Hello,

We sell toys and hobby electronics, and want a foldable camera quadcopter for beginners aged 14 and up. We plan 200,000 a year. We have our own moulding hall and hand-assembly lines with electric screwdrivers. How each piece is made, and by whom, is open.

Folded, with its blades on, it must fit a space of 150 x 150 x 70 mm in our gift box. It opens and folds by hand without tools, and the motors must never fold it in flight. Take-off mass should be 150 g.

It runs at 3.7 V and should hover for 13 minutes (0.22 h) on an average of 25 W. Full throttle should lift twice its weight, so that a beginner can catch a fall. The controller must reach 100 m at 2.4 GHz. It flies in dry weather only.

The front camera sends 720p video to a phone and tilts from level to straight down in two seconds, on command. The drone must also hold its place over the floor by itself, indoors.

The battery comes out by hand and charges from a USB-C cable away from the drone, so that a second one can fly meanwhile. It must be impossible to insert upside down. Blades will hit grass and furniture: they should give way, and the owner must be able to change one with a small hand tool.

Our target is 20 US dollars ex works with one battery, without the controller. We would rather drop a small loose part than save a gram.

Please send us a layout and your reasons for it, and say plainly where a target is not met.

Regards,
Product manager, flying toys

# The design

**What the hover and the box ask for**

Hovering at 25 W for 0.22 h takes 5.5 Wh, or 1.49 Ah at 3.7 V. One 1,500 mAh pouch cell, 25 x 60 x 10 mm and 28 g, gives 5.55 Wh.

The box decides the layout. Four fixed rotors, set two by two in 150 mm, can be at most 75 mm across. For a given weight, ideal hover power rises as the rotor gets smaller: 115 / 75 = 1.53 times that of a 115 mm rotor. A 25 W hover becomes 38 W and lasts under 9 minutes. So the arms fold, and the rotors are 115 mm across. The motors stand 175 mm apart across the drone and 140 mm fore and aft, which leaves 25 mm between the front and rear discs.

I size each arm for 0.95 N of thrust. That is above the 0.84 N that each rotor gives when the four lift twice an all-up mass of 171 g.

**Two storeys of arms**

Each arm is 84 mm long from its fold axis to the end of its motor cup. Folded end to end on one level, two would take 168 mm, more than the box. I put the rear arms 30 mm lower than the front ones. The rear pair folds forward first, then the front pair folds back above it. The stowed rear blades reach z 30.4 and the front arms' undersides lie at z 36, so 5.6 mm is left.

One blade of each rotor lies back over its arm. The other must slant outward, because two blades with 14.6 mm chords cannot lie side by side on pivots 9.5 mm apart. This sets the folded width of 131 mm.

The seam between top shell and lower body steps down from z 50.5 at the front arms to 20.5 at the rear ones. Every arm can then be laid in from above.

**A fold that stays open**

Thrust puts 0.95 N x 74 mm = 70 N mm on the fold. A spigot on the lower body alone, with 0.1 mm of play over about 4 mm, would let the arm tilt by 1.4 degrees. I add a post from the top shell that guides the upper end of the hub, some 10 mm above the foot of the spigot, and the tilt falls to about 0.6 degrees. A screw from below pulls the post onto its seat, so the same four screws make the pivots and help to close the body.

To hold the arm open I compare a spring and ball with a tongue moulded on the top shell. The first adds eight loose parts to a drone, 1.6 million a year. You would rather drop a small loose part than save a gram, so I leave it out. The tongue presses on a cam on the hub, drawn with 0.3 mm of interference, and pushes the open arm against the edge of its pocket. I estimate that it lets go at 65 to 85 mN m, against a rotor's peak torque of 8 mN m.

**Rotors and blades**

All four motors are the same bought 1503 outrunner, 4,000 rpm/V, driving directly. That constant gives 2.4 mN m per ampere. Hover needs about 3.8 mN m at 8,000 rpm; the motor is rated at 5, with 8 at peak. Thrust goes with speed squared, so 11,300 rpm gives (11.3 / 8)² = 2.0 times the hover thrust. Two small ball bearings in the motor carry the rotor.

The blades are nylon, which bends where a stiffer plastic would crack. Each turns freely on a 3 mm shoulder screw, swings back when it hits something and is flung straight again. At full speed about 0.5 g of blade at 30 mm radius pulls with 21 N, or under 2 MPa on the pivot bore. The screw takes a 1.5 mm hexagon key, for changing a blade.

**Tilting the camera**

The cheeks beside the camera are 8.2 mm wide outside and 6 mm inside. The 2 g servo is 8.2 mm thick, so it cannot lie there. It goes inside the camera head, and its output spline is held still by a trunnion keyed in one cheek. The other trunnion is hollow and passes the leads. Even if all 9 g of head and bracket hung 13.3 mm from the axis, the servo would need 1.2 mN m; it is rated at 8. At 60 degrees a second the 90 degrees take 1.5 s. The back corners of the head sweep a radius of 14.4 mm and pass the bracket's bar at 14.7 mm.

A second camera in the belly watches the floor, so that the drone can hold its place.

**The battery as a drawer**

The pack slides in from the tail, into a tunnel that tapers by 0.55 degrees a side. It enters loosely and ends with 0.2 mm of play a side. A tongue in its floor clicks into a window. Rails in the tunnel's lower corners pass the bevelled lower edges of the pack but stop its square upper ones, so an upside-down pack is refused at the mouth.

The USB-C port is in the pack's inner end, so it can only be charged outside the drone. Two tinned brass blades, 1 x 2.6 mm, carry about 15 A at full throttle. They stand in a block of flame-retardant filled nylon.

The cell's centre lies 16.3 mm aft (28 g x 16.3 = 456 g mm) and offsets much of the camera's 9 g x 68 = 612 g mm.

**Boards and leads**

The 32 x 66 mm main board lies over the tunnel and carries the flight processor and four motor bridges. The Wi-Fi board lies in the vented belly. Three thin leads run from each motor through the hollow arm, pass outside a sleeve round the pivot post and leave the hub upward, so that folding only sways them. The control aerial is a 31 mm wire, a quarter wave at 2.4 GHz, that stands off the rear edge of the board.

**Moulding 200,000 a year**

At this volume tools are cheap per piece. Body, arms and camera case are injection moulded in ABS, which takes paint, cement, ultrasonic welding and thread-forming screws. Windows are PC. Most walls are 1.0 to 1.3 mm thick, with about 0.6 degrees of draft or more. The arms are channels open below, closed by covers, so they need no long side core. Only the lower body needs a slide, for the battery tunnel. The blade screws are cold headed, the contacts stamped and the barometer's foam die cut.

**Building and mending it**

Each arm is finished first: motor, leads, cover. The camera goes under the nose, then the contact block and the four arms are laid in the lower body. The main board is screwed down and the motors are plugged in from above. The nose trim and top shell follow, then the belly cover with its board, and last the blades and the pack. Four screws open the belly; seven release the top shell.

**Check against the brief**

- Folded size: met, 135 x 131 x 63 mm with blades, at the camera's worst tilt.
- Mass of 150 g: missed. The pieces add up to an estimated 171 g. Taking out 21 g means thinner mouldings, a quarter off their 83 g of ABS, and they would break sooner in a crash. Which walls can spare it would have to be worked out and drop tested, and the model printed below doesn't have it; may it weigh 171 g?
- Hover of 13 minutes at 25 W: missed, and the 25 W is still to be tested. The whole cell gives 5.55 Wh / 25 W = 13.3 minutes, down to empty, with no reserve for coming down. So the flight processor lands the drone by itself when 10% of the charge is left, enough for 1.3 minutes of hover. That leaves 0.9 x 13.3 = 12.0 minutes of flight, one too few, and it must be timed before release; may it fly for 12 minutes, as a larger cell would bring the lift below twice the weight?
- Twice its weight: to be tested; the estimate is just 2.0.
- Arms stay open: to be tested. Any gap at the stop comes off the tongue's 0.3 mm preload, so the pocket edges need close moulding.
- By hand, without tools: met. By estimate an arm lets go at up to 85 / 74 = 1.1 N on its motor, and the pack at 8 N.
- Camera tilt: met by the servo's rated speed, 1.5 s.
- 720p video and holding its place: to be tested.
- Range of 100 m: to be tested.
- Dry weather: met; motors and vents are unsealed.
- USB-C, second pack, upside-down guard: met. At 0.6 A a charge takes at least 2.5 hours.
- Blades that give way: met. Changing one: met only if the glue that locks the blade screws in the bells yields to the 1.5 mm key; that grade has still to be chosen and tried.
- 20 dollars: not costed; it needs prices for the bought parts, mouldings and labour before release. Moulded detents and latch, plain pivots and one motor type serve it.
- 200,000 a year: the processes suit it, but it isn't shown yet. Mould cavities and hours on your assembly lines must be worked out.

design.py (build123d, millimetres) builds the pieces and their assembly, and ends with product, the parts list, where each made piece names the folder of its shop programs. Part 1 of 3:

FILE: design.py
"""Folding camera quadcopter. The nose points to -y, the drone's left side is +x."""
import math
from functools import cache

from build123d import *


WALL = 1.1
DRAFT = 1.0  # degrees
FINE_DRAFT = 0.6  # on ribs, posts and bores
PLAY = 0.1  # between moulded pieces
BOND = 0.05  # glue line
LEAD_IN = 0.5

# Thread-forming screws: pilot, boss, clearance hole, counterbore
ST17 = dict(pilot=1.35, boss=3.6, clear=1.9, sink=3.6)
ST14 = dict(pilot=1.1, boss=3.0, clear=1.6, sink=2.9)
ST12 = dict(pilot=1.0, boss=3.0, clear=1.4, sink=2.5)

# Arms. Own frame: origin on the fold axis, level with the arm's top, x along the beam
HINGE_X, HINGE_Y = 23.5, 32.5
ARM_TOP = {"front": 50.5, "rear": 20.5}
SPLAY = 27  # open arm from abeam
FOLD = {"front": 117.6, "rear": 117.9}  # until the leg lies on the rear shoulder, or the cup on the hull
ARM_L, DOG_LEG, ARM_W, ARM_EDGE_R = 74, 4.3, 9, 1.5
ARM_DEPTH, ROOT_DEPTH, ROOT_DROP, ARM_ROOF = 14.5, 10.3, 0.5, 1.5
KEEL = (20, 27)  # the beam deepens between these stations
LEAD_Y, TRAIL_Y = DOG_LEG + ARM_W / 2, DOG_LEG - ARM_W / 2
NECK_LEAD, NECK_TRAIL = [(10, LEAD_Y), (-0.5, 4.2)], [(1.5, -4.3), (14, TRAIL_Y)]
ROOT_STEP, ROOT_STEP_SKEW, ROOT_DIMPLE = 18, 45, (8.2, 3.4, 2.4)
ARM_SCREWS = (14.5, 56.5)
ARM_BOSS_Z = -3.0
HUB_D, HUB_BORE, HUB_ROOF, SPIGOT_H, POST_D, HINGE_PLAY = 10.4, 8.2, 2.6, 4.5, 3.7, 0.1
SLEEVE_D, NOTCH_W, NOTCH_Z = 5.9, 3.2, -5  # the leads pass outside the sleeve and leave upward by the notch
DETENT_AT, DETENT_PRELOAD, DETENT_LIFT, DETENT_FLANK, CAM_D, CAM_TOP = 100, 0.3, 0.4, 45, 12.4, -8
TONGUE_ROOT, TONGUE_TIP, TONGUE_FLARE = 4.2, -10.1, 0.5
TONGUE = {TONGUE_TIP: [(6.15, -2), (7.25, -1.5), (7.25, 1.5), (6.15, 2)], TONGUE_ROOT: [(5.25, -3.7), (7.4, -3.3), (7.4, 2.1), (5.25, 3.8)]}  # sections, x outward from the fold axis
CUP_D, CUP_FLARE_R = 19.4, 9
LEG_OUT, LEG_AFT, LEG_TOP, LEG_TIP = 3.5, 1.5, (6.2, 9), (3.8, 6)
LEG_CORE, LEG_SPIGOT = 28, 6  # depth of the hollow; height of the ring that stands in the cup
PAD_D, PAD_H, PAD_LEAN = 15.6, 4, 10

# Motors and blades. Own frame: origin on top of the bell
BELL_TOP = {"front": 56.8, "rear": 24.3}
BELL_D, BELL_H, BELL_GAP = 18.5, 6.5, 0.5
BELL_CAP, BELL_BORE, STATOR_D, STATOR_H, STATOR_TOP = 2, 17.2, 15, 3, -3.1  # 1503 stator
MOTOR_H, MOTOR_FOOT, MOTOR_PCD, MOTOR_TUBE, SHAFT_D = 9.4, 1.8, 12, 5.4, 1.5
BEARING_D, BEARING_W, BEARING_Z = 4, 2, (-4.6, -8.5)  # 681XZZ
CUP_FLOOR = 1.2
PIVOT_R, BOSS_D, BOSS_H, BOSS_NECK = 4.75, 7, 5.8, (6, 2.4)
SHOULDER_D, SHOULDER_L, BLADE_HEAD = 3, 4.4, (4.6, 1.3)
MICRO_D, MICRO_PITCH, BLADE_THREAD = 1.6, 0.35, 2  # M1.6, in bell and motor base
BLADE_EDGE, CAMBER = 0.5, 0.045
# station, leading edge, trailing edge, height, pitch angle, thickness
BLADE = [(2, 2.4, -2.4, 4.0, 14, 1.5), (6, 4.9, -3.7, 3.8, 20, 1.3), (12, 6.4, -6.1, 3.4, 21, 1.1), (20, 7.1, -7.5, 2.8, 19, 1.0),
         (28, 7.1, -7.4, 2.2, 16, 0.9), (36, 6.6, -6.1, 1.6, 14, 0.9), (45, 5.3, -3.8, 1.1, 12, 0.8), (52.5, 3.6, -1.0, 0.7, 10, 0.7)]
BLADE_SWING = (-128.5, 120)  # from straight until it meets the other blade's boss

# Top shell: half outline at the front seam, from the nose aft
FRONT_SEAM, WAIST_SEAM, REAR_SEAM = ARM_TOP["front"], 34.6, ARM_TOP["rear"]
NOSE = [(0, -78.8), (8, -77.7), (15, -74.6), (21.3, -69.3), (25.6, -62), (27.8, -51), (28.8, -38), (28.9, -24.5)]
WAIST = [(20.3, -15.5), (17.6, 32.5), (13.4, 43.2)]
WAIST_LEAN, TAIL_LEAN, SKIRT_LEAN, POD_LEAN = 3.5, 12, 2.5, 10
TAIL_Y = 47.7
SHOULDER = [(16.8, 8.8), (30.2, 23), (28.4, 38), (16.4, TAIL_Y)]
SHOULDER_Z, SHOULDER_FALL, SHOULDER_RAKE = 32.3, 0.5, 0.12  # height at the tail; slopes outward and aft
NOSE_SEAM = 48.7
SEAM = [(-75.4, NOSE_SEAM), (-71, FRONT_SEAM), (-16.6, FRONT_SEAM), (-15.8, WAIST_SEAM), (12.6, WAIST_SEAM), (13.2, REAR_SEAM)]
ROOF_X = (0, 8, 15, 20, 25, 32)
ROOF = {-84: (47.0, 46.5, 45.2, 43.7, 41.2, 36.2), -78: (51.1, 50.8, 50.3, 49.4, 46.9, 41.5), -72: (53.8, 53.6, 53.9, 53.4, 51.0, 45.5),
        -63: (56.3, 56.0, 56.5, 56.6, 54.5, 48.6), -51: (58.2, 58.0, 57.8, 58.0, 56.2, 50.4), -35: (59.1, 58.9, 58.4, 57.8, 55.6, 50.0),
        -14: (58.7, 58.5, 58.1, 57.5, 55.3, 49.8), 8: (56.6, 56.4, 56.0, 55.4, 53.3, 48.0), 26: (54.2, 54.0, 53.5, 52.9, 50.8, 45.5),
        38: (51.8, 51.6, 51.0, 50.3, 48.2, 43.0), 50: (46.5, 46.3, 45.7, 45.0, 43.0, 38.0)}
ROOF_SLOPE, FLUTE_PAD = (1.05, 1.05, 1.05, 1.15, 1.3, 1.5), 0.7  # wall measured upright; more under the flutes
EDGE_R, TAIL_R, SHOULDER_R = 0.7, (8, 1.5), 1.5  # blends: round the crown, down the tail's corners, down the shoulders'
# flutes: y, inner edge, root, outer edge, depth
FLUTES = [[(-33, 6.2, 6.6, 7.4, -0.1), (-45, 5.8, 6.3, 8.0, 0.4), (-56, 5.2, 5.8, 7.8, 0.6), (-66, 4.0, 4.6, 5.9, 0.5), (-76, 2.8, 3.1, 3.6, -0.1)],
          [(-22, 19.4, 20.0, 20.6, -0.1), (-36, 15.4, 18.2, 20.6, 0.6), (-49, 11.8, 14.6, 17.8, 0.9), (-62, 8.0, 10.2, 12.8, 1.0), (-72, 5.0, 6.9, 9.2, 0.9), (-81, 2.8, 4.6, 6.8, 0.7)]]
# eye: y, inner edge, outer edge
EYE = [(-70, 13.0, 14.6), (-67.5, 13.5, 18.8), (-63.5, 15.0, 22.4), (-59, 17.2, 24.6), (-55, 19.4, 25.5), (-52, 21.8, 25.4)]
EYE_BULGE, EYE_PROUD = 0.22, 0.25  # of its width; at its edge
LENS_RIM, LENS_T = 0.9, 1.1
T_LENS = [(1.2, 6.8), (2.9, 32), (7.6, 32.8), (8.6, 31.2), (10.7, 34.4), (8.8, 36.2)]
STRIP_Y, STRIP_W = 40.8, 24.4
STRIP = [(0, 47.4, 53.3), (6, 47.9, 53.0), (STRIP_W / 2, 49.4, 51.0)]  # x, foot, crest
TAIL_SCREW_Y, TAIL_POST_Z = 38.6, 49
BUTTON_Y, BUTTON_D, BUTTON_TOP, BUTTON_SEAT, BUTTON_TRAVEL = -14, 8.6, 58.6, 54.5, 0.25
BUTTON_FREE = 0.5  # over its flange, so that no sum of tolerances holds the switch down
BUTTON_ARM, BUTTON_PEGS, BUTTON_PEG_D = (1.4, 1, 15), [(-3, -16.8), (3, -16.8)], 1.4  # spring arms: width, thickness, reach from the stem
NOSE_SCREW, NOSE_POST_Z = (21.5, -48), 50.6
TRIM_END, TRIM_Z, TRIM_T, TRIM_TAB_W, TRIM_TAB_Y = -63.5, 43, 1.8, 6, -76.55

# Lower body and belly
HOOD_Z, FLOOR_Z, BELLY_Z = 41.5, 12.4, 5
HULL_T = 1.3
HULL_X, HULL_FRONT, FLARE_Z = 17.1, -48.5, (24, 32)
HOOD_RAMP = (-53, -45)
TUNNEL_END, TUNNEL_X, TUNNEL_Z, TUNNEL_DRAFT, DECK_Z = -28.1, 15.5, (13.6, 29.1), 0.55, 30.2  # at the mouth
POD_X, BELLY_LEAN = 15.7, 14
DECK_WINDOWS, FLOOR_WINDOW = [(-13, 13, -11, 7.5), (-10, 10, 17.5, 34)], (-11, 11, -25, -3)
KEY_RAIL, KEY_BEVEL = (1.3, 2.1), 3.3  # rails in the tunnel's lower corners, and the pack's bevels that pass them
BELLY_SCREWS, BELLY_BOSS_Z = [(10, -41), (11.4, 35.5)], 7.8
FOOT, GRIP_X, GRIP_Z = (12.2, 42), 8.6, 6
FINGER_NOTCH = (7, 32.6)  # its front corner, 13.5 ahead of the pack's grip
VENT_PITCH, VENTS_Y = 2.8, [(-38, -22), (7, 23)]
SIDE_VENTS, SIDE_VENT = (-44, -21, 3.5), (4, 1.6)  # y of each; length, height
LEAD_HOLE = (-5, 5, -43.5, -36.5)

# Camera. Own frame: origin on the tilt axis
TILT_Y, TILT_Z, TILT = -68, 25, 90
HEAD_X, HEAD_Z, HEAD_FRONT, HEAD_BACK = 12.6, 9.5, 12.6, 13.3
WINDOW, WINDOW_DEPTH, LENS_Z = (-10.2, 7.4, -4.6, 6.6), 3, 1
BEZEL, BEZEL_T = (-11.5, 11.5, -5.9, 7.9), 1.0
HEAD_SCREW = (-6.6, 6.2)
MODULE_W, MODULE_H, BARREL_D, BARREL_H = 8, 2.4, 6.5, 2.4
SERVO, SERVO_AXIS, SERVO_FACE, SPLINE_D, SPLINE_TEETH = (14.5, 16, 8.2), 4, 10.8, 3, 16  # 2 g servo without lugs
CHEEK_R, CHEEK_IN, CHEEK_OUT, CAP_D = 9.8, 13, 21.2, 11
CHEEK_SCREW = (16.1, -7.1)
JOURNAL_D, SHANK_W = 5.2, 6
YOKE_Y, YOKE_Z, YOKE_SCREW_X = (14.7, 19.3), 3.2, 7
YOKE_LEAD_X = -14.9

# Battery and boards
PACK_PLAY, PACK_WALL, PACK_LID = 0.2, 1.1, 1.1
WELD_RIDGE = (0.4, 0.3)  # the lid's energy directors: width, height
CELL, TERRACE, CELL_Y, CELL_Z = (25, 60, 10), (20, 3, 1), 16.3, 16.5  # 102560 pouch cell, and the sealed end that its tabs leave by
LATCH_ROOT, LATCH_TIP, LATCH_W, LATCH_BUMP, LATCH_RAMPS = 25.4, 40, 14, 1.15, (40, 50)  # ramps: going in, coming out
CHARGE_BOARD, CHARGE_AT, CHARGE_LAMP = (26.4, 13.6, 0.8), (0, -20, 22.4), (-0.4, -3.4)
PACK_VENTS, PACK_VENT_PITCH = (7, 1.3), 2.8
USB_X, USB_W, CONTACT_X, CONTACT_PITCH, CONTACT_Z = 6.5, 9.2, -6, 4, 25  # USB-C opening
CONTACT_T, CONTACT_W, BLOCK_T, BLOCK_W = 1.0, 2.6, 2, 14
MAIN_BOARD, MAIN_AT, MAIN_HOLES = (32, 66, 1.0), (0, 0.5, 38.2), [(x, y) for x in (-13, 13) for y in (-24.5, 30)]
WIFI_BOARD, WIFI_AT, WIFI_HOLES = (26, 26, 0.8), (0, 11.5, 8.4), [(-10.4, 10), (10.4, 10)]
LAMP_BOARD, LAMP_AT = (7, 10, 0.8), (18, -58.5, 44.5)
LAMP_PITCH, LAMP_WIRES_Y, CELL_PADS = 1.8, 3.4, [(-10.3, 2.2), (8.2, 3.4)]
NTC_PADS = [(10.7, 3.3), (10.7, 4.9)]
FLOW_Y = -12
SWITCH_W, SWITCH_H = 5.2, 1.5
BARO_AT, FOAM, FOAM_SQUEEZE = (0, 12), (8, 8, 8), 0.5
FOAM_Z = MAIN_AT[2] + FOAM_SQUEEZE - FOAM[2]
MOTOR_PLUG_X, MOTOR_PLUG_Y = 14, {"front": -16.5, "rear": 21.5}  # on the main board
MOTOR_PLUG, MOTOR_PLUG_PITCH, MOTOR_PLUG_BACK = (3.8, 10, 8.1), 2.5, 1.6  # JST EH, three ways, mated; the pins stand 1.6 from its back
SUPPLY_PADS, AERIAL_PAD = [(-7.6, -27), (-3.2, -27)], (-8, 31)
MAIN_PLUGS = {"link": (4, (4.6, -29.4)), "left lamp": (2, (12.4, -29.6)), "right lamp": (2, (-12.4, -29.6))}  # JST SH: ways, place
WIFI_PLUGS = {"camera": (4, (-8.9, -9.6)), "flow": (6, (0, -9.6)), "servo": (3, (8.9, -9.6)), "link": (5, (0.5, 9.6))}
AERIAL_D, AERIAL = 0.6, (4.8, 10.4, 17)  # up, aft, across: with its bends, a quarter wave at 2.4 GHz
PATCH, PATCH_AT, MHF_AT = (4, 22, 0.3), (-11, -20), (-10.3, 0)
PLUG_T, PLUG_H = 2.9, 6.3

CORNERS = {"front left": ("front", 1, 111, (-39, -44)), "front right": ("front", -1, 100, (6, 2)),
           "rear left": ("rear", 1, 61, (-4, 72)), "rear right": ("rear", -1, 77, (22, -41))}


# ---------------------------------------------------------------- forms that many pieces share

def tan(degrees):
    return math.tan(math.radians(degrees))


def polar(r, degrees):
    return r * math.cos(math.radians(degrees)), r * math.sin(math.radians(degrees))


def both(half):
    """A whole outline, anticlockwise, from its +x half."""
    return [*half, *[(-x, y) for x, y in half[::-1] if x]]


def rect(x0, x1, y0, y1):
    return [(x0, y0), (x1, y0), (x1, y1), (x0, y1)]


def around(x, y, w, d):
    return rect(x - w / 2, x + w / 2, y - d / 2, y + d / 2)


def inset(points, by):
    """An anticlockwise outline moved inward, by one amount or by one for each edge."""
    by = by if isinstance(by, list) else [by] * len(points)
    ways = [(Vector(*b) - Vector(*a)).normalized() for a, b in zip(points, points[1:] + points[:1])]
    moved = []
    for k, (x, y) in enumerate(points):
        u, v = ways[k - 1], ways[k]
        turn = u.X * v.Y - u.Y * v.X
        moved.append((x + (by[k - 1] * v.X - by[k] * u.X) / turn, y + (by[k - 1] * v.Y - by[k] * u.Y) / turn))
    return moved


def rim(points, z, r=0):
    """An outline at height z, its corners rounded to r."""
    corners = [Vector(x, y, z) for x, y in points]
    if not r:
        return Wire.make_polygon(corners)
    arcs = []
    for before, corner, after in zip(corners[-1:] + corners, corners, corners[1:] + corners[:1]):
        u, v = (before - corner).normalized(), (after - corner).normalized()
        cut = r / tan(u.get_angle(v) / 2)
        arcs.append((corner + u * cut, -u, corner + v * cut))
    return Wire([edge for arc, following in zip(arcs, arcs[1:] + arcs[:1]) for edge in (Edge.make_tangent_arc(*arc), Edge.make_line(arc[2], following[0]))])


def ruled(*rims):
    """A solid through outlines of like corners, straight from each to the next."""
    sides = [Face.make_surface_from_curves(*edges) for low, high in zip(rims, rims[1:]) for edges in zip(low.edges(), high.edges())]
    return Solid(Shell([Face(rims[0]), *sides, Face(rims[-1])]))


def drafted(points, root, tip, lean=DRAFT, r=0):
    """An outline at height root, raised or sunk to tip, narrowing by its draft."""
    narrow = abs(tip - root) * tan(lean)
    return Solid.make_loft([rim(points, root, r), rim(inset(points, narrow), tip, r and max(r - narrow, 0.2))], ruled=True)


def peg(x, y, root, tip, d, lean=FINE_DRAFT, at_tip=False):
    """A round boss, post or cored hole of diameter d at its root, or at its tip."""
    narrow, plane = abs(tip - root) * tan(lean), Plane((x, y, root), z_dir=(0, 0, tip - root))
    r = d / 2 + narrow * at_tip
    return Solid.make_cone(r, r - narrow, abs(tip - root), plane) if lean else Solid.make_cylinder(r, abs(tip - root), plane)


def pilot(x, y, mouth, bottom, size):
    """The hole for a thread-forming screw, with its lead-in."""
    return peg(x, y, mouth, bottom, size["pilot"], 0).fuse(peg(x, y, mouth, mouth + math.copysign(0.3, bottom - mouth), size["pilot"] + 0.4, 40))


def across(profile, half=60):
    """A side profile (y, z), run right across the drone."""
    return Solid.extrude(Face(Wire.make_polygon([(-half, y, z) for y, z in profile])), (2 * half, 0, 0))


def along(profile, half=30):
    """A profile (x, z), run along y."""
    return Solid.extrude(Face(Wire.make_polygon([(x, -half, z) for x, z in profile])), (0, 2 * half, 0))


def pair(*shapes):
    """Shapes on the +x side, with their mirror images."""
    return [*shapes, *[shape.mirror(Plane.YZ) for shape in shapes]]


def one(shape):
    return shape.solids().sort_by(SortBy.VOLUME)[-1]


def fore(end):
    return -1 if end == "front" else 1


def hinge_frame(end, side):
    """Where an arm's own frame lies when it is open."""
    return Location((side * HINGE_X, fore(end) * HINGE_Y, ARM_TOP[end]), (0, 0, 90 + side * (fore(end) * SPLAY - 90)))


def hand(end, side):
    """1 for the arms that fold clockwise and carry anticlockwise rotors, -1 for their mirror images."""
    return side * fore(end)


def at_hinge(shape, end):
    """A feature drawn in the arm's frame, at the +x hinge of that end."""
    return (shape if end == "rear" else shape.mirror(Plane.XZ)).moved(hinge_frame(end, 1))


# ---------------------------------------------------------------- skin of the body

@cache
def roof(wall=0.0, lower=0.0):
    """All that lies under the crown of the top shell, or under its inside."""
    sections = []
    for y, heights in ROOF.items():
        pad = FLUTE_PAD * min(wall / WALL, 1) * (y < -20)
        half = [(x, z - wall * slope - pad * (x < 22) - lower) for x, z, slope in zip(ROOF_X, heights, ROOF_SLOPE)]
        points = [Vector(x, y, z) for x, z in both(half)[len(half):] + half]
        low = [points[-1], Vector(ROOF_X[-1], y, 25), Vector(-ROOF_X[-1], y, 25), points[0]]
        sections.append(Wire([Edge.make_spline(points, parameters=[p.X for p in points]), *map(Edge.make_line, low, low[1:])]))
    return Solid.make_loft(sections)


def roof_z(x, y):
    crown = roof().faces().sort_by(Axis.Z)[-1]
    return crown.find_intersection_points(Axis((x, y, 0), (0, 0, 1)))[0][0].Z


def plan(z, aft, insets):
    """The outline at height z: the curve of the nose, then straight through the points aft. insets: for the nose and each edge after it."""
    half = [insets[0]] * (len(NOSE) - 1) + list(insets[1:-1])
    points = [Vector(x, y, z) for x, y in inset(both(NOSE + aft), half + [insets[-1]] + half[::-1])]
    count = len(NOSE)
    curve, corners = points[1 - count:] + points[:count], points[count - 1:len(points) + 2 - count]
    steps = [(Vector(*b) - Vector(*a)).length for a, b in zip(NOSE, NOSE[1:])]
    run = [sum(steps[:k]) for k in range(count)]
    return Wire([Edge.make_spline(curve, parameters=[-s for s in run[:0:-1]] + run), *map(Edge.make_line, corners, corners[1:])])


@cache
def canopy(wall=0.0):
    """The top shell as one solid, before the seam trims it; with a wall, the room inside."""
    leans = (DRAFT, DRAFT, WAIST_LEAN, WAIST_LEAN, TAIL_LEAN)
    sides = Solid.make_loft([plan(z, WAIST, [wall + (z - FRONT_SEAM) * tan(a) for a in leans]) for z in (28.5, 62)], ruled=True)
    if not wall:
        for (x, y), r in zip(WAIST[1:], TAIL_R):
            sides = sides.fillet(r, [e for e in sides.edges() if e.bounding_box().size.Z > 30 and abs(e.center().Y - y) < 3])
    hull = one(sides & roof(wall))
    if not wall:
        crown = hull.faces().sort_by(Axis.Z)[-1]
        hull = hull.fillet(EDGE_R, crown.edges())
    top, knee = SHOULDER_Z - 1.15 * wall, SHOULDER[-1][0]
    section = lambda y: Wire.make_polygon([(x, y, z + (TAIL_Y - y) * SHOULDER_RAKE) for x, z in both([(35, 5), (35, top - (35 - knee) * SHOULDER_FALL), (knee, top)])])
    shoulders = drafted(inset(both(SHOULDER), wall - 2 * tan(2 * DRAFT)), REAR_SEAM - 2, 40, 2 * DRAFT)
    if not wall:
        shoulders = shoulders.fillet(SHOULDER_R, [e for e in shoulders.edges() if e.bounding_box().size.Z > 10 and abs(e.center().X) > HINGE_X])
    shoulders = shoulders & Solid.make_loft([section(5), section(50)], ruled=True)
    if not wall:
        shoulders = shoulders.fillet(0.5, [e for e in shoulders.edges() if e.bounding_box().max.Z > REAR_SEAM + 4 and e.center().Y > SHOULDER[0][1] + 4 and abs(e.center().X) > knee + 1])
    return one(hull.fuse(shoulders))


def shoulder_mouth():
    """Carries the room of the waist down into the rear shoulders."""
    x = waist_x(SEAM[-1][0]) - WALL + 0.4
    return drafted(rect(-x, x, SEAM[-1][0] - 4, SEAM[-1][0] + 3), REAR_SEAM - 1, 30.5, FINE_DRAFT)


def under_seam():
    return across([(-120, NOSE_SEAM), *SEAM, (90, REAR_SEAM), (90, -40), (-120, -40)])


def skirt(wall=0.0, bottom=WAIST_SEAM - 1):
    """The nose's outline, carried down from the seam."""
    return Solid.make_loft([plan(z, WAIST[:1], [wall + (FRONT_SEAM - z) * tan(SKIRT_LEAN)] * 2 + [0]) for z in (bottom, FRONT_SEAM + 1)], ruled=True)


def waist_x(y):
    (x0, y0), (x1, y1) = WAIST[:2]
    return x0 + (x1 - x0) * (y - y0) / (y1 - y0) + (FRONT_SEAM - WAIST_SEAM) * tan(WAIST_LEAN)


def flare(wall=0.0):
    """The waist, which widens over the stowed rear arms."""
    def ring(z, out):
        half = [(HULL_X - 1, -21), (19.2, SEAM[3][0]), (waist_x(-13), -13), (waist_x(15), 15)]
        return rim(inset(both([(HULL_X - 0.4 + (x - HULL_X + 0.4) * out * (x > HULL_X) - (x < HULL_X), y) for x, y in half]), wall), z)
    return Solid.make_loft([ring(FLARE_Z[0] + wall, 0.02), ring(FLARE_Z[1] + wall / 3, 0.97), ring(WAIST_SEAM + 2 + wall, 1)], ruled=True)


def chin(wall=0.0):
    """The tray under the nose: the hood over the camera, and the ledges of the front arms."""
    ledge = ARM_TOP["front"] - ARM_DEPTH + wall
    return one(skirt(1.2 * wall) & across([(-90, HOOD_Z + wall), (HOOD_RAMP[0] + wall / 3, HOOD_Z + wall), (HOOD_RAMP[1] + wall / 3, ledge), (0, ledge), (0, 60), (-90, 60)]))


def hull(wall=0.0, back=TAIL_Y):
    grow = (HOOD_Z + 2 - FLARE_Z[0]) * tan(FINE_DRAFT) - wall
    return drafted(inset(rect(-HULL_X, HULL_X, HULL_FRONT, back), -grow), HOOD_Z + 2, FLOOR_Z + wall, FINE_DRAFT)


def pod(wall=0.0):
    """The ledge and wall under the +x rear shoulder."""
    outline = [(POD_X, SHOULDER[0][1] + POD_X - SHOULDER[0][0]), *SHOULDER[1:3], (POD_X, TAIL_Y + 0.55)]
    ring = lambda z: rim(inset(outline, [wall * more + (REAR_SEAM - z) * tan(a) for a, more in ((SKIRT_LEAN, 1), (SKIRT_LEAN, 1), (POD_LEAN, 1.3), (FINE_DRAFT, 1.15))]), z)
    solid = Solid.make_loft([ring(ARM_TOP["rear"] - ARM_DEPTH + wall), ring(REAR_SEAM + bool(wall))], ruled=True)
    return one(solid & drafted(rect(0, 40, SEAM[-1][0] + 0.1 if wall else 0, TAIL_Y), REAR_SEAM + 2, 0, FINE_DRAFT))


def tub_room(wall=WALL):
    """The room that the lower body's core forms."""
    thick = wall + HULL_T - WALL
    over_deck = flare(wall) & drafted(rect(-30, 30, -40, 20), 45, DECK_Z - WALL + wall)
    deck = drafted(rect(thick - HULL_X - 0.1, HULL_X + 0.1 - thick, TUNNEL_END - 3, 0), HOOD_Z + 2, DECK_Z - WALL + wall, FINE_DRAFT)
    return [chin(wall), hull(thick, TUNNEL_END - HULL_T + thick), over_deck, deck, *pair(pod(wall))]


def tunnel(play=0.0, start=TUNNEL_END, end=TAIL_Y + 1, side_lean=0.0):
    """The battery's tunnel, which tapers toward the nose; with play, the pack."""
    def section(y):
        less = play + (TAIL_Y - y) * tan(TUNNEL_DRAFT)
        x, z0, z1 = TUNNEL_X - less, TUNNEL_Z[0] + less, TUNNEL_Z[1] - less
        return Wire.make_polygon([(u, y, z) for u, z in both([(x - (z1 - z0) * tan(side_lean), z0), (x, z1)])])
    return Solid.make_loft([section(start), section(end)], ruled=True)


def tunnel_corner(outline, play, start, end):
    """An outline (inward, upward) run along the +x lower corner of the tunnel; with play, of the pack."""
    def section(y):
        less = play + (TAIL_Y - y) * tan(TUNNEL_DRAFT)
        return Wire.make_polygon([(TUNNEL_X - less - u, y, TUNNEL_Z[0] + less + v) for u, v in outline])
    return Solid.make_loft([section(start), section(end)], ruled=True)


def battery_bay(end=TAIL_Y + 1):
    """The tunnel less its two rails, which refuse a pack that is upside down."""
    return one(tunnel(end=end).cut(*pair(tunnel_corner(rect(-1, KEY_RAIL[0], -1, KEY_RAIL[1]), 0, TUNNEL_END - 1, TAIL_Y - 2))))


def cam_relief(end):
    """Keeps the pocket's walls off the detent's cam."""
    return at_hinge(peg(0, 0, 0.6, -ROOT_DEPTH - 0.45, CAM_D + 0.8, at_tip=True) & drafted(rect(0, 10, 0, 10), 0.6, -ROOT_DEPTH - 1, FINE_DRAFT), end)


def arm_pocket(end):
    """The opening that an arm swings in. Its leading edge stops the open arm; the other stays clear of the folded one."""
    gap = 0.1
    turn = lambda p: tuple(Vector(*p).rotate(Axis.Z, -FOLD[end] - 2))[:2]
    lead = [(22, LEAD_Y), *NECK_LEAD]
    trail = [turn((x, y - gap)) for x, y in [*NECK_TRAIL, (26, TRAIL_Y)]]
    return at_hinge(drafted(inset([*lead, (-2.5, 2), *trail, (25, -20)], -0.12), 0.6, -ROOT_DEPTH - 0.5, FINE_DRAFT), end)


def trim_gap():
    return drafted(rect(-40, 40, -90, TRIM_END + 0.2), FRONT_SEAM + 1, TRIM_Z - PLAY, 2 * DRAFT)


def camera_lead_slot():
    return drafted(around(YOKE_LEAD_X + 0.9, HULL_FRONT, 3.5, 4), HOOD_Z + 2, TILT_Z - 2, FINE_DRAFT)


def battery_notch():
    return drafted(rect(-TUNNEL_X - 0.2, TUNNEL_X + 0.2, TAIL_Y - 3, TAIL_Y + 3), REAR_SEAM - 1, TUNNEL_Z[1] + PLAY)


def flute(rows):
    """A V groove that follows the crown."""
    def section(y, inner, root, outer, depth):
        foot = Vector(root, y, roof_z(root, y) - depth)
        lips = [Vector(x, y, roof_z(x, y) + max(-3 * depth, 0)) for x in (inner, outer)]
        lips = [foot + (lip - foot) * 1.6 for lip in lips]
        return Wire.make_polygon([foot, lips[1], Vector(root, y, foot.Z + 3), lips[0]])
    return Solid.make_loft([section(*row) for row in rows])


def eye(grow=0.0, domed=False):
    """The +x eye's opening, or the domed lens that fills it."""
    sections = []
    rows = EYE[1:-1] if grow < -0.5 else EYE
    for k, (y, inner, outer) in enumerate(rows):
        y += grow * ((k == len(rows) - 1) - (k == 0))
        a, b = (Vector(x, y, roof_z(x, y) + EYE_PROUD if domed else 62) for x in (inner - 1.3 * grow, outer + 1.3 * grow))
        low = [b, Vector(b.X, y, 46), Vector(a.X, y, 46), a]
        top = Edge.make_three_point_arc(a, (a + b) / 2 + (b - a).normalized().cross(Vector(0, 1, 0)) * EYE_BULGE * (outer - inner), b) if domed else Edge.make_line(a, b)
        sections.append(Wire([top, *map(Edge.make_line, low, low[1:])]))
    return Solid.make_loft(sections)


def eye_hollow():
    return eye(-1.0, domed=True).moved(Pos(0, 0, -1.9))


def t_shape(grow=0.0):
    return drafted(inset(both(T_LENS), -grow), 47, 60, 0, 0.4)


def strip_seat(grow=0.0):
    """The notch in the tail's top edge that takes the raised strip."""
    foot = [Vector(x * (1 + 2 * grow / STRIP_W), STRIP_Y - grow, z - grow / 2) for x, z, _ in STRIP]
    a, b = foot[-1], Vector(-foot[-1].X, foot[-1].Y, foot[-1].Z)
    up = [a, a + Vector(0.15, 0, 8), b + Vector(-0.15, 0, 8), b]
    return Solid.extrude(Face(Wire([Edge.make_three_point_arc(b, foot[0], a), *map(Edge.make_line, up, up[1:])])), (0, 8, 0))


def detent_nose(tip, reach, flat=0.2):
    """The outline of a detent's nose, from its tip out to radius reach."""
    half = flat + (reach - tip) / tan(DETENT_FLANK)
    return [(tip, -flat), (reach, -half), (reach, half), *[(tip, flat)] * bool(flat)]


def detent_tongue(end):
    """In the arm's frame: the tapered tongue that hangs from the top shell, drawn as moulded. Fitted, its nose presses on a flank of the hub's cam, and so the arm against its stop."""
    root, tip = TONGUE[TONGUE_ROOT], CAM_D / 2 - DETENT_LIFT - DETENT_PRELOAD
    flare = [(TONGUE_ROOT + 1.2, TONGUE_FLARE), (14, TONGUE_FLARE + 0.1)] if end == "front" else [(14, 0.1)]
    blade = ruled(*[rim(outline, z, 0.4) for z, outline in TONGUE.items()], *[rim(inset(root, -grow), z, 0.4 + grow) for z, grow in flare])
    nose = drafted(inset(detent_nose(tip, tip + 1), (TONGUE_TIP - TONGUE_ROOT) * tan(FINE_DRAFT)), TONGUE_ROOT, TONGUE_TIP, FINE_DRAFT)
    ramp = along([(tip + 1.1, TONGUE_TIP - 0.1), (tip - 0.6, TONGUE_TIP + 1.6), (tip - 0.6, TONGUE_TIP - 0.1)], 3)
    return one(blade.fuse(nose.cut(ramp))).rotate(Axis.Z, DETENT_AT)


def hinge_post(end):
    """In the arm's frame: the screw post and the tongue, and three ribs that keep the hub down, clear of the leads' swing."""
    post = peg(0, 0, 16, -ROOT_DEPTH - PLAY, POST_D, FINE_DRAFT, True)
    ribs = [drafted(rect(0, reach, -0.6, 0.6), 14, -ROOT_DROP + PLAY, FINE_DRAFT).rotate(Axis.Z, a) for a, reach in ((30, 3.6), (180, 3), (335, 3.6))]
    return [post.chamfer(0.35, None, post.faces().sort_by(Axis.Z)[0].edges()), detent_tongue(end), *ribs]


# ---------------------------------------------------------------- body pieces

def make_top_shell():
    seat = -ROOT_DEPTH - PLAY
    posts = {end: hinge_post(end) for end in ARM_TOP}
    button_pegs, button_arms = [(x, BUTTON_Y + y) for x, y in BUTTON_PEGS], BUTTON_SEAT - BUTTON_FREE
    web = drafted(rect(0, CAM_D / 2 + 4.3, -0.7, 0.7), 14, TONGUE_ROOT + 0.2, FINE_DRAFT).rotate(Axis.Z, DETENT_AT)  # gives the rear tongue the length of the front one
    with BuildPart() as room:
        add([canopy(WALL), shoulder_mouth()])
        add(pair(*[at_hinge(feature, end) for end in ARM_TOP for feature in posts[end]], at_hinge(web, "rear")), mode=Mode.SUBTRACT)
        add(pair(peg(*NOSE_SCREW, 60, NOSE_POST_Z, ST17["boss"], at_tip=True)), mode=Mode.SUBTRACT)
        add([peg(0, BUTTON_Y, 60, BUTTON_SEAT, BUTTON_D + 2.6, at_tip=True), peg(0, TAIL_SCREW_Y, 54, TAIL_POST_Z, 4.2, at_tip=True)], mode=Mode.SUBTRACT)
        add([peg(x, y, 60, button_arms + BOND, BUTTON_PEG_D + 1.4, at_tip=True) for x, y in button_pegs], mode=Mode.SUBTRACT)
    with BuildPart() as shell:
        add(canopy())
        add(pair(*map(flute, FLUTES)), mode=Mode.SUBTRACT)
        add(under_seam(), mode=Mode.SUBTRACT)
        add(room.part, mode=Mode.SUBTRACT)
        # the posts and tongues reach down past the seam
        for features in (slice(2), slice(2, None)):
            add(pair(*[at_hinge(feature & drafted(around(0, 0, 20, 20), 0.5, -12, 0), end) for end in ARM_TOP for feature in posts[end][features]]))
        add([peg(x, y, button_arms + 0.5, button_arms - BUTTON_ARM[1] - 0.5, BUTTON_PEG_D, 2) for x, y in button_pegs])
        add(pair(*[at_hinge(pilot(0, 0, seat, seat + 6.5, ST17), end) for end in ARM_TOP], pilot(*NOSE_SCREW, NOSE_POST_Z, NOSE_POST_Z + 4.5, ST17)), mode=Mode.SUBTRACT)
        add([battery_notch(), *pair(eye()), t_shape(), strip_seat()], mode=Mode.SUBTRACT)
        add(peg(0, BUTTON_Y, 61, BUTTON_SEAT - 1, BUTTON_D + 0.3, at_tip=True), mode=Mode.SUBTRACT)
        add([peg(0, TAIL_SCREW_Y, 54, TAIL_POST_Z + 1.2, ST12["sink"], at_tip=True), peg(0, TAIL_SCREW_Y, 52, TAIL_POST_Z - 1, ST12["clear"], 0)], mode=Mode.SUBTRACT)
    return shell.part


def hinge_sink():
    """In the arm's frame: the recess for the hinge screw's head."""
    return peg(0, 0, -ARM_DEPTH - 1, -ROOT_DEPTH - PLAY - 1.3, 6.8, DRAFT)


def nose_sink(grow=0.0):
    """The well of a nose screw, which a driver reaches past the camera."""
    return peg(*NOSE_SCREW, WAIST_SEAM, NOSE_POST_Z - WALL + grow / 2, ST17["sink"] + grow, at_tip=True)


def block_slot():
    return drafted(around(CONTACT_X, TUNNEL_END + 2.5, CONTACT_PITCH + 4.6, 8.4), DECK_Z + 1, CONTACT_Z - 3, FINE_DRAFT)


def deck_windows():
    return [drafted(rect(*window), DECK_Z + 1, DECK_Z - 3, DRAFT, 3) for window in DECK_WINDOWS]


def latch_window():
    """Its rear edge lies on the latch's ramp when the pack is home."""
    edge = latch_bump()[-1][0] - (PACK_PLAY + 0.2) / tan(LATCH_RAMPS[1]) + 0.02
    return drafted(rect(-LATCH_W / 2 - 0.3, LATCH_W / 2 + 0.3, edge - 4, edge), FLOOR_Z - 1, TUNNEL_Z[0] + 0.6, 0)


def block_guide(side):
    """A channel on the bulkhead that takes an edge of the contact block, and the push of the pack with it."""
    edge, face, back = BLOCK_W / 2 + PLAY, TUNNEL_END - HULL_T - BLOCK_T - 2 * PLAY, TUNNEL_END - HULL_T / 2
    outline = [(edge, back), (edge, face), (edge - 2.1, face), (edge - 2.1, face - 1.4), (edge + 1.4, face - 1.4), (edge + 1.4, back)]
    return drafted([(CONTACT_X + side * x, y) for x, y in outline][::side], FLOOR_Z + 0.5, DECK_Z - 1.5, FINE_DRAFT)

def make_lower_body():
    seat = -ROOT_DEPTH - PLAY
    yoke_y = TILT_Y + sum(YOKE_Y) / 2
    aerial_y, aerial_z = MAIN_AT[1] + AERIAL_PAD[1] + AERIAL[1], MAIN_AT[2] + MAIN_BOARD[2] + AERIAL[0] - AERIAL_D / 2 - BOND
    main_holes = [(MAIN_AT[0] + x, MAIN_AT[1] + y) for x, y in MAIN_HOLES]
    belly = [(side * x, y) for x, y in BELLY_SCREWS for side in (1, -1)]
    (x0, y0), (x1, y1), back = *SHOULDER[:2], SEAM[-1][0] + 0.4
    corner = drafted(inset([(x0, y0), (x0 + (x1 - x0) * (back - y0) / (y1 - y0), back), (x0, back)], -0.2), WAIST_SEAM + 1, REAR_SEAM - 1, FINE_DRAFT)
    with BuildPart() as body:
        add([chin(), hull() & across([(-60, 0), (60, 0), (60, WAIST_SEAM + 1), (-18, WAIST_SEAM + 1), (-18, 50), (-60, 50)]), flare(), *pair(pod(), corner)])
        add(under_seam(), mode=Mode.INTERSECT)
        add(tub_room(), mode=Mode.SUBTRACT)
        # behind each front stop, a buttress that ends on the nose screw's boss
        stop = Location((*NECK_LEAD[0], 0), (0, 0, 114))
        add(pair(at_hinge(drafted(rect(-PLAY, 6, 0, 2), 1 - ARM_DEPTH, -1, FINE_DRAFT).moved(stop), "front") & chin(0.5), peg(*NOSE_SCREW, WAIST_SEAM, NOSE_POST_Z, ST17["sink"] + 2.4, at_tip=True) & chin(0.5)))
        add([trim_gap(), camera_lead_slot(), *pair(*map(arm_pocket, ARM_TOP))], mode=Mode.SUBTRACT)
        add(pair(cam_relief("rear")), mode=Mode.SUBTRACT)
        # battery tunnel, with the window that the pack's latch drops into
        add(drafted(rect(-TUNNEL_X - 1.3, TUNNEL_X + 1.3, 10, TAIL_Y - 2.4), FLOOR_Z + 1, DECK_Z, FINE_DRAFT))
        add([battery_bay(), latch_window(), block_slot(), *deck_windows(), drafted(rect(*FLOOR_WINDOW), FLOOR_Z - 1, TUNNEL_Z[0] + 1.2, DRAFT, 3), drafted(rect(-GRIP_X - 0.4, GRIP_X + 0.4, TAIL_Y - 1.9, TAIL_Y + 1), FLOOR_Z - 1, TUNNEL_Z[0] + 0.5)], mode=Mode.SUBTRACT)
        # arm seats and spigots
        spigot = peg(0, 0, seat, seat + SPIGOT_H, HUB_BORE - HINGE_PLAY)
        pedestal = [peg(0, 0, -ARM_DEPTH + 0.5, seat, HUB_D - 1, at_tip=True), spigot.chamfer(0.4, None, spigot.faces().sort_by(Axis.Z)[-1].edges())]
        add(pair(*[at_hinge(feature, end) for end in ARM_TOP for feature in pedestal]))
        for end, room in (("front", chin(0.5)), ("rear", pod(0.5))):
            ribs = [at_hinge(drafted(rect(2, 13, -0.7, 0.7), 0.6 - ARM_DEPTH, seat - 0.4, FINE_DRAFT).rotate(Axis.Z, a), end) for a in (60, 115, 200)]
            add(pair(*[one(one(rib & room) & drafted(rect(HULL_X - 0.7, 40, -60, 60), 0, 60, 0)) for rib in ribs]))
        mouth = peg(0, 0, seat + SPIGOT_H + 0.1, seat + SPIGOT_H - 0.6, POST_D + 0.2, 45, True)
        socket = [hinge_sink(), peg(0, 0, seat + SPIGOT_H + 1, seat, POST_D + 0.15, 2, True), mouth, peg(0, 0, seat + 1, -ARM_DEPTH, ST17["clear"], 0)]
        add(pair(*[at_hinge(feature, end) for end in ARM_TOP for feature in socket]), mode=Mode.SUBTRACT)
        # bosses for the main board, tail screw, belly cover and camera bracket
        add([peg(x, y, DECK_Z - 0.5, MAIN_AT[2], ST17["boss"], DRAFT, True) for x, y in main_holes])
        add(peg(0, TAIL_SCREW_Y, DECK_Z - 0.5, TAIL_POST_Z, ST12["boss"], at_tip=True))
        add([peg(x, y, FLOOR_Z + 0.5, BELLY_BOSS_Z, ST17["boss"], DRAFT, True) for x, y in belly])
        add(pair(one(peg(YOKE_SCREW_X, yoke_y, HOOD_Z + 1, TILT_Z + YOKE_Z, ST17["boss"], DRAFT, True).cut(chin(0.5))),
                 drafted(rect(YOKE_SCREW_X - 0.6, YOKE_SCREW_X + 0.6, yoke_y, HULL_FRONT + 0.5), HOOD_Z - 3, TILT_Z + YOKE_Z + 0.5, FINE_DRAFT)))
        add([*[pilot(x, y, MAIN_AT[2], MAIN_AT[2] - 5, ST17) for x, y in main_holes], pilot(0, TAIL_SCREW_Y, TAIL_POST_Z, TAIL_POST_Z - 4.5, ST12),
             *[pilot(x, y, BELLY_BOSS_Z, BELLY_BOSS_Z + 4.6, ST17) for x, y in belly],
             *pair(pilot(YOKE_SCREW_X, yoke_y, TILT_Z + YOKE_Z, TILT_Z + YOKE_Z + 5, ST17), nose_sink(), peg(*NOSE_SCREW, NOSE_POST_Z - 2, NOSE_POST_Z + 1, ST17["clear"], 0))], mode=Mode.SUBTRACT)
        # a beam and post that take the push on the power switch, a pad for the foam, a rest for the aerial
        add([drafted(around(0, BUTTON_Y, 2 * waist_x(BUTTON_Y) - WALL - 0.6, 1.2), DECK_Z - 0.5, WAIST_SEAM - 0.1, FINE_DRAFT) & flare(0.5),
             drafted(around(0, BUTTON_Y, 4, 1.4), DECK_Z - 0.5, MAIN_AT[2], FINE_DRAFT)])
        add(drafted(around(BARO_AT[0], MAIN_AT[1] + BARO_AT[1], *FOAM[:2]), DECK_Z - 0.3, FOAM_Z - BOND))
        add(drafted(both([(0.65, TAIL_SCREW_Y), (0.65, aerial_y - 0.65), (4, aerial_y - 0.65), (4, aerial_y + 0.65)]), DECK_Z - 0.5, aerial_z, FINE_DRAFT))
        # guides of the contact block, lips along the waist, pads for the lamp boards
        add([block_guide(side) for side in (1, -1)])
        add(pair(*[drafted(around(waist_x(y) - WALL - 1.25, y, 2.2, 1.3), DECK_Z - 0.5, WAIST_SEAM + 1.5, FINE_DRAFT) for y in (-9, 5)]))
        add(pair(*[drafted(around(LAMP_AT[0], LAMP_AT[1] + y, LAMP_BOARD[0] - 1, 1.2), HOOD_Z + 0.5, LAMP_AT[2] - BOND, FINE_DRAFT) for y in (-4, 0)]))
        # slot for the trim's tab, and the way down to the belly
        add([drafted(trim_tab(PLAY), HOOD_Z - 1, TRIM_Z + 1, 0), drafted(rect(*LEAD_HOLE), FLOOR_Z + 2, FLOOR_Z - 1, 0, 1.5)], mode=Mode.SUBTRACT)
    return body.part


def trim_tab(play=0.0):
    return around(0, TRIM_TAB_Y, TRIM_TAB_W + 2 * play, 1.1 + 2 * play)


def make_nose_trim():
    top, brow, lean = NOSE_SEAM - BOND, FRONT_SEAM - BOND, (TRIM_END - NOSE[0][1] + 1) * tan(FINE_DRAFT)
    with BuildPart() as recesses:
        with BuildSketch(Plane.XZ.offset(-TRIM_END)):
            with Locations((0, TRIM_Z + 2.2)):
                Rectangle(28, 1.6)
            for side in (1, -1):
                Polygon(*[(side * x, z) for x, z in [(18, TRIM_Z + 2.2), (23.2, TRIM_Z + 2.2), (23.2, brow - 1.2), (16.5, brow - 1.8)]][::side], align=None)
        extrude(amount=20)
        add(skirt(0.6), mode=Mode.SUBTRACT)
        add(drafted(around(0, NOSE[0][1], 8.4, 6), TRIM_Z + 2.6, TRIM_Z + 4.2, 0).cut(skirt(0.4)))
    with BuildPart() as trim:
        add(skirt())
        add(across([(NOSE[0][1] - 1, TRIM_Z + lean), (TRIM_END, TRIM_Z), (TRIM_END, brow), (SEAM[1][0], brow - 0.09), (SEAM[0][0], top), (NOSE[0][1] - 1, top - 0.05)]), mode=Mode.INTERSECT)
        add([skirt(TRIM_T), recesses.part], mode=Mode.SUBTRACT)
        # tab: down into the hood, up behind the top shell's rim
        add(drafted(trim_tab(), HOOD_Z + 0.2, NOSE_SEAM + 0.7, 0))
    return trim.part


def make_eye_lens(side=1):
    with BuildPart() as lens:
        add(eye(LENS_RIM))  # flange
        add(roof(WALL, BOND), mode=Mode.INTERSECT)
        add(Solid.extrude(Face(plan(45, WAIST, [WALL + 0.25] * 5)), (0, 0, 20)), mode=Mode.INTERSECT)
        add(eye(-PLAY, domed=True))
        add([roof(WALL, LENS_T + 0.3), eye_hollow()], mode=Mode.SUBTRACT)
        if side < 0:
            mirror(about=Plane.YZ, mode=Mode.REPLACE)
    return lens.part


def make_t_lens():
    with BuildPart() as lens:
        add(t_shape(LENS_RIM))  # flange
        add(roof(WALL, BOND), mode=Mode.INTERSECT)
        add(peg(0, TAIL_SCREW_Y, 45, 55, 4.6, 0), mode=Mode.SUBTRACT)
        add(t_shape(-PLAY) & roof(0, 0.2))
        add(roof(WALL, LENS_T), mode=Mode.SUBTRACT)
    return lens.part


def make_tail_strip():
    def section(x, foot, crest):
        back = WAIST[-1][1] + 1.2 - abs(x) / 12
        front = roof_z(x, STRIP_Y)
        return Wire.make_polygon([(x, y, z) for y, z in [(STRIP_Y + 0.2, front + 0.05), (back - 1.1, crest), (back - 0.3, crest), (back, 46), (STRIP_Y + 0.11, 46)]])
    with BuildPart() as strip:
        add(Solid.make_loft([section(side * x, *rest) for side in (-1, 1) for x, *rest in STRIP[::side] if x or side > 0]))
        add(strip_seat(-PLAY), mode=Mode.INTERSECT)
    return strip.part


def make_button():
    r, tip = BUTTON_D / 2, MAIN_AT[2] + MAIN_BOARD[2] + SWITCH_H - BUTTON_TOP
    seat, (wide, thick, reach) = BUTTON_SEAT - BUTTON_TOP - BUTTON_FREE, BUTTON_ARM
    with BuildPart() as button:
        with BuildSketch(Plane.XZ):
            with BuildLine():
                ThreePointArc((0, -0.3), (1.5, -0.22), (r - 1.3, 0))
                Polyline((r - 1.3, 0), (r - 0.4, 0), (r - 0.05, -0.35), (r, seat), (r + 1.1, seat), (r + 1.1, seat - thick), (r - 1, seat - thick),
                         (r - 1.1, -1.3), (1.6, -1.3), (1.35, tip), (0, tip), (0, -0.3))  # flange and stem
            make_face()
        revolve(axis=Axis.Z)
        # two spring arms, and the bar by which they are cemented on the shell's pegs
        with BuildSketch(Plane.XY.offset(seat)):
            with Locations((0, BUTTON_PEGS[0][1])):
                RectangleRounded(2 * BUTTON_PEGS[1][0] + 3.6, -2 * (BUTTON_PEGS[0][1] + reach), 1)
            with Locations(*[(x, -reach - 0.5) for x, _ in BUTTON_PEGS]):
                Rectangle(wide, reach, align=(Align.CENTER, Align.MIN))
            Circle(r, mode=Mode.SUBTRACT)
            with Locations(*BUTTON_PEGS):
                Circle(BUTTON_PEG_D / 2 + BOND, mode=Mode.SUBTRACT)
        extrude(amount=-thick)
    return button.part


def belly_tray(wall=0.0):
    def ring(z, less=0):
        front, rear, tail, grip = ((FLOOR_Z - z) * tan(a) for a in (BELLY_LEAN, BELLY_LEAN / 2, 6, 2))
        wide, narrow, notch = HULL_X - 0.25 - front, POD_X - 0.2 - rear, GRIP_X + 0.6 + grip
        half = [(wide, HULL_FRONT + 0.15 + front), (wide, 1), (narrow, 7.5), (narrow, TAIL_Y - 0.3 - tail), (notch, TAIL_Y - 0.3 - tail), (FINGER_NOTCH[0] + grip, FINGER_NOTCH[1] - grip)]
        return rim(inset(both(half), wall + less), z, 1.6 - wall)
    bevel = 0.6 - wall / 3
    return ruled(ring(BELLY_Z + wall, bevel), ring(BELLY_Z + wall + bevel), ring(FLOOR_Z + bool(wall) - BOND))


def module_keys(x, y, root, tip):
    """Two ribs that square a camera module by its body."""
    return [drafted(around(x, y + side * (MODULE_W / 2 + 0.62), MODULE_W - 2, 1.2), root, tip, FINE_DRAFT) for side in (1, -1)]


def side_vents():
    """Two notches in the belly's rim, and between them one through its lower edge."""
    length, height = SIDE_VENT
    slot = lambda y: rect(HULL_X - 4, HULL_X + 2, y - length / 2, y + length / 2)
    return pair(*[drafted(slot(y), FLOOR_Z + 1, FLOOR_Z - height) for y in SIDE_VENTS[::2]]), pair(drafted(slot(SIDE_VENTS[1]), BELLY_Z - 1, BELLY_Z + 0.6 + height))


def make_belly_cover():
    screws = [(side * x, y) for x, y in BELLY_SCREWS for side in (1, -1)]
    wifi = [(WIFI_AT[0] + x, WIFI_AT[1] + y) for x, y in WIFI_HOLES]
    notches, slots = side_vents()
    with BuildPart() as cover:
        add(belly_tray())
        add([belly_tray(WALL), *notches, *slots], mode=Mode.SUBTRACT)
        add(pair(drafted(around(*FOOT, 3, 6), BELLY_Z + 0.5, 0, 3, 1)))
        add([peg(x, y, BELLY_Z + 0.5, BELLY_BOSS_Z, ST17["sink"] + 2, at_tip=True) for x, y in screws])
        add([peg(x, y, BELLY_Z + 0.5, WIFI_AT[2], ST14["boss"], at_tip=True) for x, y in wifi])
        add(drafted(around(0, WIFI_AT[1] - WIFI_BOARD[1] / 2 + 1.5, 20, 1.3), BELLY_Z + 0.5, WIFI_AT[2], FINE_DRAFT))
        add(peg(0, FLOW_Y, BELLY_Z + 0.5, BELLY_Z + WALL + BARREL_H - BOND, BARREL_D + 2.4, at_tip=True))
        add(module_keys(0, FLOW_Y, BELLY_Z + 0.5, BELLY_Z + WALL + BARREL_H + 1.8))
        add([peg(x, y, BELLY_Z - 1, BELLY_BOSS_Z - WALL, ST17["sink"], at_tip=True) for x, y in screws], mode=Mode.SUBTRACT)
        add([peg(x, y, BELLY_Z, FLOOR_Z, ST17["clear"], 0) for x, y in screws] + [pilot(x, y, WIFI_AT[2], BELLY_Z - 1, ST14) for x, y in wifi], mode=Mode.SUBTRACT)
        add([peg(0, FLOW_Y, FLOOR_Z, BELLY_Z + WALL - BOND, BARREL_D + 0.2, at_tip=True), peg(0, FLOW_Y, BELLY_Z - 1, BELLY_Z + 2, BARREL_D - 1.2, 0)], mode=Mode.SUBTRACT)
        with BuildSketch(Plane.XY.offset(BELLY_Z)):
            for y0, y1 in VENTS_Y:
                with Locations((0, (y0 + y1) / 2)), GridLocations(VENT_PITCH, 1, 6, 1):
                    SlotOverall(y1 - y0, 1.3, rotation=90)
        extrude(amount=WALL, mode=Mode.SUBTRACT)
    return cover.part


# ---------------------------------------------------------------- arms

def arm_plan(wall=0.0):
    """Neck, beam and motor cup seen from above."""
    beam = inset([*NECK_TRAIL, (ARM_L, TRAIL_Y), (ARM_L, LEAD_Y), *NECK_LEAD], wall)
    with BuildSketch(mode=Mode.PRIVATE) as outline:
        Polygon(*beam, align=None)
        with Locations((ARM_L, DOG_LEG)):
            Circle(CUP_D / 2 - wall)
        fillet(outline.vertices().filter_by_position(Axis.X, ARM_L - CUP_D / 2, ARM_L - 2), CUP_FLARE_R + wall)
        fillet(outline.vertices().filter_by_position(Axis.X, 7, 17), 4)
    return outline.sketch.face()


def arm_solid(wall=0.0, top=0.0):
    bottom = -ARM_DEPTH - 1
    return Solid.extrude_taper(arm_plan(wall).moved(Pos(0, 0, bottom)), (0, 0, top - bottom), FINE_DRAFT)


def under_keel(lift=0.0):
    """All that lies under the arm's stepped underside."""
    return along([(-20, lift - ROOT_DEPTH), (KEEL[0] + lift / 3, lift - ROOT_DEPTH), (KEEL[1] + lift / 3, lift - ARM_DEPTH), (110, lift - ARM_DEPTH), (110, -70), (-20, -70)], 40)


def cup_floor_z(end):
    return BELL_TOP[end] - MOTOR_H - ARM_TOP[end]


def motor_holes():
    return [(ARM_L + x, DOG_LEG + y) for x, y in (polar(MOTOR_PCD / 2, a) for a in (0, 120, 240))]


def arm_room(end, wall=WALL):
    """The wire channel, the chamber under the motor and the hollow of the hub."""
    thin = WALL - wall
    floor, well = cup_floor_z(end) - CUP_FLOOR + thin, ARM_L - CUP_D / 2 - 1.2 + thin
    ceiling = along([(-8, -20), (100, -20), (100, floor), (well + 0.3, floor), (well, thin - ARM_ROOF), (-8, thin - ARM_ROOF)])
    channel = one(one(arm_solid(wall) & ceiling).cut(peg(0, 0, 0, thin - HUB_ROOF, HUB_D + 0.4)))
    return [channel, peg(0, 0, -ROOT_DEPTH - 1, thin - HUB_ROOF, HUB_BORE + 2 * thin + 0.02)]


def wire_notch():
    """The leads' way out of the hub: upward beside the post, so that a fold only sways them. Its rim is broken."""
    ring = lambda z, grow: rim(rect(-NOTCH_W / 2 - grow, NOTCH_W / 2 + grow, -HUB_D / 2 - 1, -SLEEVE_D / 2 - 0.1), z, 0.5)
    return ruled(ring(NOTCH_Z, 0), ring(-ROOT_DROP - LEAD_IN, 0.05), ring(0, 1))


def detent_cam(end):
    """The raised band on the hub, which lifts the tongue all the way between open and folded."""
    nose = drafted(detent_nose(CAM_D / 2 - DETENT_LIFT - 0.2 * tan(DETENT_FLANK), CAM_D, 0), CAM_TOP + 1, -ROOT_DEPTH - 1, 0)
    sector = drafted([(0, 0), *[polar(CAM_D, DETENT_AT + FOLD[end] * k / 2) for k in range(3)]], CAM_TOP + 1, -ROOT_DEPTH - 1, 0)
    band = one(peg(0, 0, -ROOT_DEPTH, CAM_TOP, CAM_D, 0) & sector)
    return one(band.cut(*[nose.rotate(Axis.Z, DETENT_AT + a) for a in (0, FOLD[end])]))


def make_arm(end, side):
    floor, cup_top = cup_floor_z(end), BELL_TOP[end] - BELL_H - BELL_GAP - ARM_TOP[end]
    cup, (channel, hub_bore) = (ARM_L, DOG_LEG), arm_room(end)
    backing = drafted([(3, 0.6), (5.6, 0.6), (5.6, 3.9), (11.5, 6.4), (11.5, 10), (0, 10), (0, 3)], -1, -ROOT_DEPTH, FINE_DRAFT)  # behind the face that meets the stop
    with BuildPart() as arm:
        add(arm_solid())
        fillet([e for e in arm.faces().sort_by(Axis.Z)[-1].edges() if e.center().X > 3], ARM_EDGE_R)
        add(under_keel(WALL), mode=Mode.SUBTRACT)
        add(peg(0, 0, -ROOT_DEPTH, 0, HUB_D + 0.1))
        add(detent_cam(end))
        add(along([(-25, -ROOT_DROP), (-1.5, -ROOT_DROP), (1.5, 0.2), (-25, 0.2)]).moved(Location((ROOT_STEP, DOG_LEG, 0), (0, 0, ROOT_STEP_SKEW))), mode=Mode.SUBTRACT)
        # the cup's rim lies under the bell, and the beam runs up to it as a collar
        add([peg(*cup, 1, cup_top, BELL_D + 0.9, 8, True), along([(ARM_L - 5, cup_top), (100, cup_top), (100, 1), (ARM_L - 9, 1)])], mode=Mode.SUBTRACT)
        add(peg(*cup, cup_top + 1, floor, CUP_D - 2 * WALL - 0.3, DRAFT), mode=Mode.SUBTRACT)
        add([one(channel.cut(backing)), hub_bore], mode=Mode.SUBTRACT)
        add(peg(0, 0, -1, SPIGOT_H - ROOT_DEPTH + PLAY, SLEEVE_D, at_tip=True))  # keeps the leads off the post
        add(wire_notch(), mode=Mode.SUBTRACT)
        if end == "rear":
            add(peg(*ROOT_DIMPLE[:2], -1, -ROOT_DROP - 1.6, ROOT_DIMPLE[2] + 2, at_tip=True))
            add(peg(*ROOT_DIMPLE[:2], 0, -ROOT_DROP - 0.5, ROOT_DIMPLE[2], 10), mode=Mode.SUBTRACT)
        add([peg(x, DOG_LEG, -1, ARM_BOSS_Z, ST14["sink"] + 1.7, at_tip=True) for x in ARM_SCREWS])
        add([peg(x, DOG_LEG, 1, ARM_BOSS_Z + 1.2, ST14["sink"], at_tip=True) for x in ARM_SCREWS], mode=Mode.SUBTRACT)
        add([peg(x, DOG_LEG, 0, -5, ST14["clear"], 0) for x in ARM_SCREWS], mode=Mode.SUBTRACT)
        # bore on the screw post, motor screws, shaft clearance and the leads' way
        add([peg(0, 0, 0, -ROOT_DEPTH, POST_D + 0.2 + HINGE_PLAY, 0), peg(0, 0, 0, -ROOT_DROP - LEAD_IN, POST_D + 0.2, 45, True)], mode=Mode.SUBTRACT)
        add([peg(x, y, floor + 1, floor - 2, d, 0) for (x, y), d in [*[(p, 1.8) for p in motor_holes()], (cup, 4), ((ARM_L - 5.4, DOG_LEG), 4.2)]], mode=Mode.SUBTRACT)
        if hand(end, side) < 0:
            mirror(about=Plane.XZ, mode=Mode.REPLACE)
    return arm.part


def leg(wall=0.0, length=ARM_TOP["front"] - ARM_DEPTH):
    def section(depth):
        w, d = (a + (b - a) * depth / (ARM_TOP["front"] - ARM_DEPTH) - 2 * wall for a, b in zip(LEG_TOP, LEG_TIP))
        return rim(around(ARM_L + LEG_OUT, DOG_LEG - LEG_AFT, w, d), -ARM_DEPTH - depth, 0.42 * w)
    return Solid.make_loft([section(-0.5 - 2 * bool(wall)), section(length)], ruled=True)


def make_arm_cover(end, side):
    with BuildPart() as cover:
        add(arm_plan(0.03).moved(Pos(0, 0, -ARM_DEPTH)))
        extrude(amount=8, dir=(0, 0, 1))
        add(under_keel(), mode=Mode.SUBTRACT)
        add(under_keel(WALL), mode=Mode.INTERSECT)
        add(peg(0, 0, -ARM_DEPTH, 0, HUB_D + 0.6, 0), mode=Mode.SUBTRACT)
        chamfer([e for e in cover.faces().sort_by(Axis.Z)[0].edges() if e.center().X > KEEL[1] + 1], 0.5)
        for x in ARM_SCREWS:
            add(peg(x, DOG_LEG, 0.5 - (ROOT_DEPTH if x < KEEL[0] else ARM_DEPTH), ARM_BOSS_Z, ST14["boss"], at_tip=True))
            add(pilot(x, DOG_LEG, ARM_BOSS_Z, ARM_BOSS_Z - 4.6, ST14), mode=Mode.SUBTRACT)
        if end == "front":
            # a ring that stands in the cup, open toward the beam, and a rib across it take a knock on the leg
            foot, top, outside = 0.5 - ARM_DEPTH, WALL + LEG_SPIGOT - ARM_DEPTH, CUP_D - 2 * WALL - 0.3
            ring = peg(0, 0, foot, top, outside) & drafted(rect(-4.6, 12, -12, 12), foot, top, FINE_DRAFT)
            rib = drafted(around(LEG_OUT - LEG_TOP[0] / 2 + 0.3, 0, 1.3, CUP_D), foot, top, FINE_DRAFT)
            add(one(one(ring).cut(peg(0, 0, top, foot, outside - 2.3).cut(rib))).moved(Pos(ARM_L, DOG_LEG)))
            add(leg())
            fillet(cover.faces().sort_by(Axis.Z)[0].edges(), 0.8)
            add(leg(1.0, LEG_CORE), mode=Mode.SUBTRACT)
        else:
            # lugs that find the cup's wall
            add([drafted(rect(CUP_D / 2 - WALL - 1.4, CUP_D / 2 - WALL - 0.2, -1, 1), 0.5 - ARM_DEPTH, WALL + 1.5 - ARM_DEPTH, 2).rotate(Axis.Z, a).moved(Pos(ARM_L, DOG_LEG)) for a in (-100, 100)])
            add(peg(ARM_L, DOG_LEG, 0.2 - ARM_DEPTH, -ARM_DEPTH - PAD_H, PAD_D, PAD_LEAN))
            add(peg(ARM_L, DOG_LEG, WALL + 0.1 - ARM_DEPTH, WALL - ARM_DEPTH - PAD_H, PAD_D - 2, PAD_LEAN), mode=Mode.SUBTRACT)
        if hand(end, side) < 0:
            mirror(about=Plane.XZ, mode=Mode.REPLACE)
    return cover.part
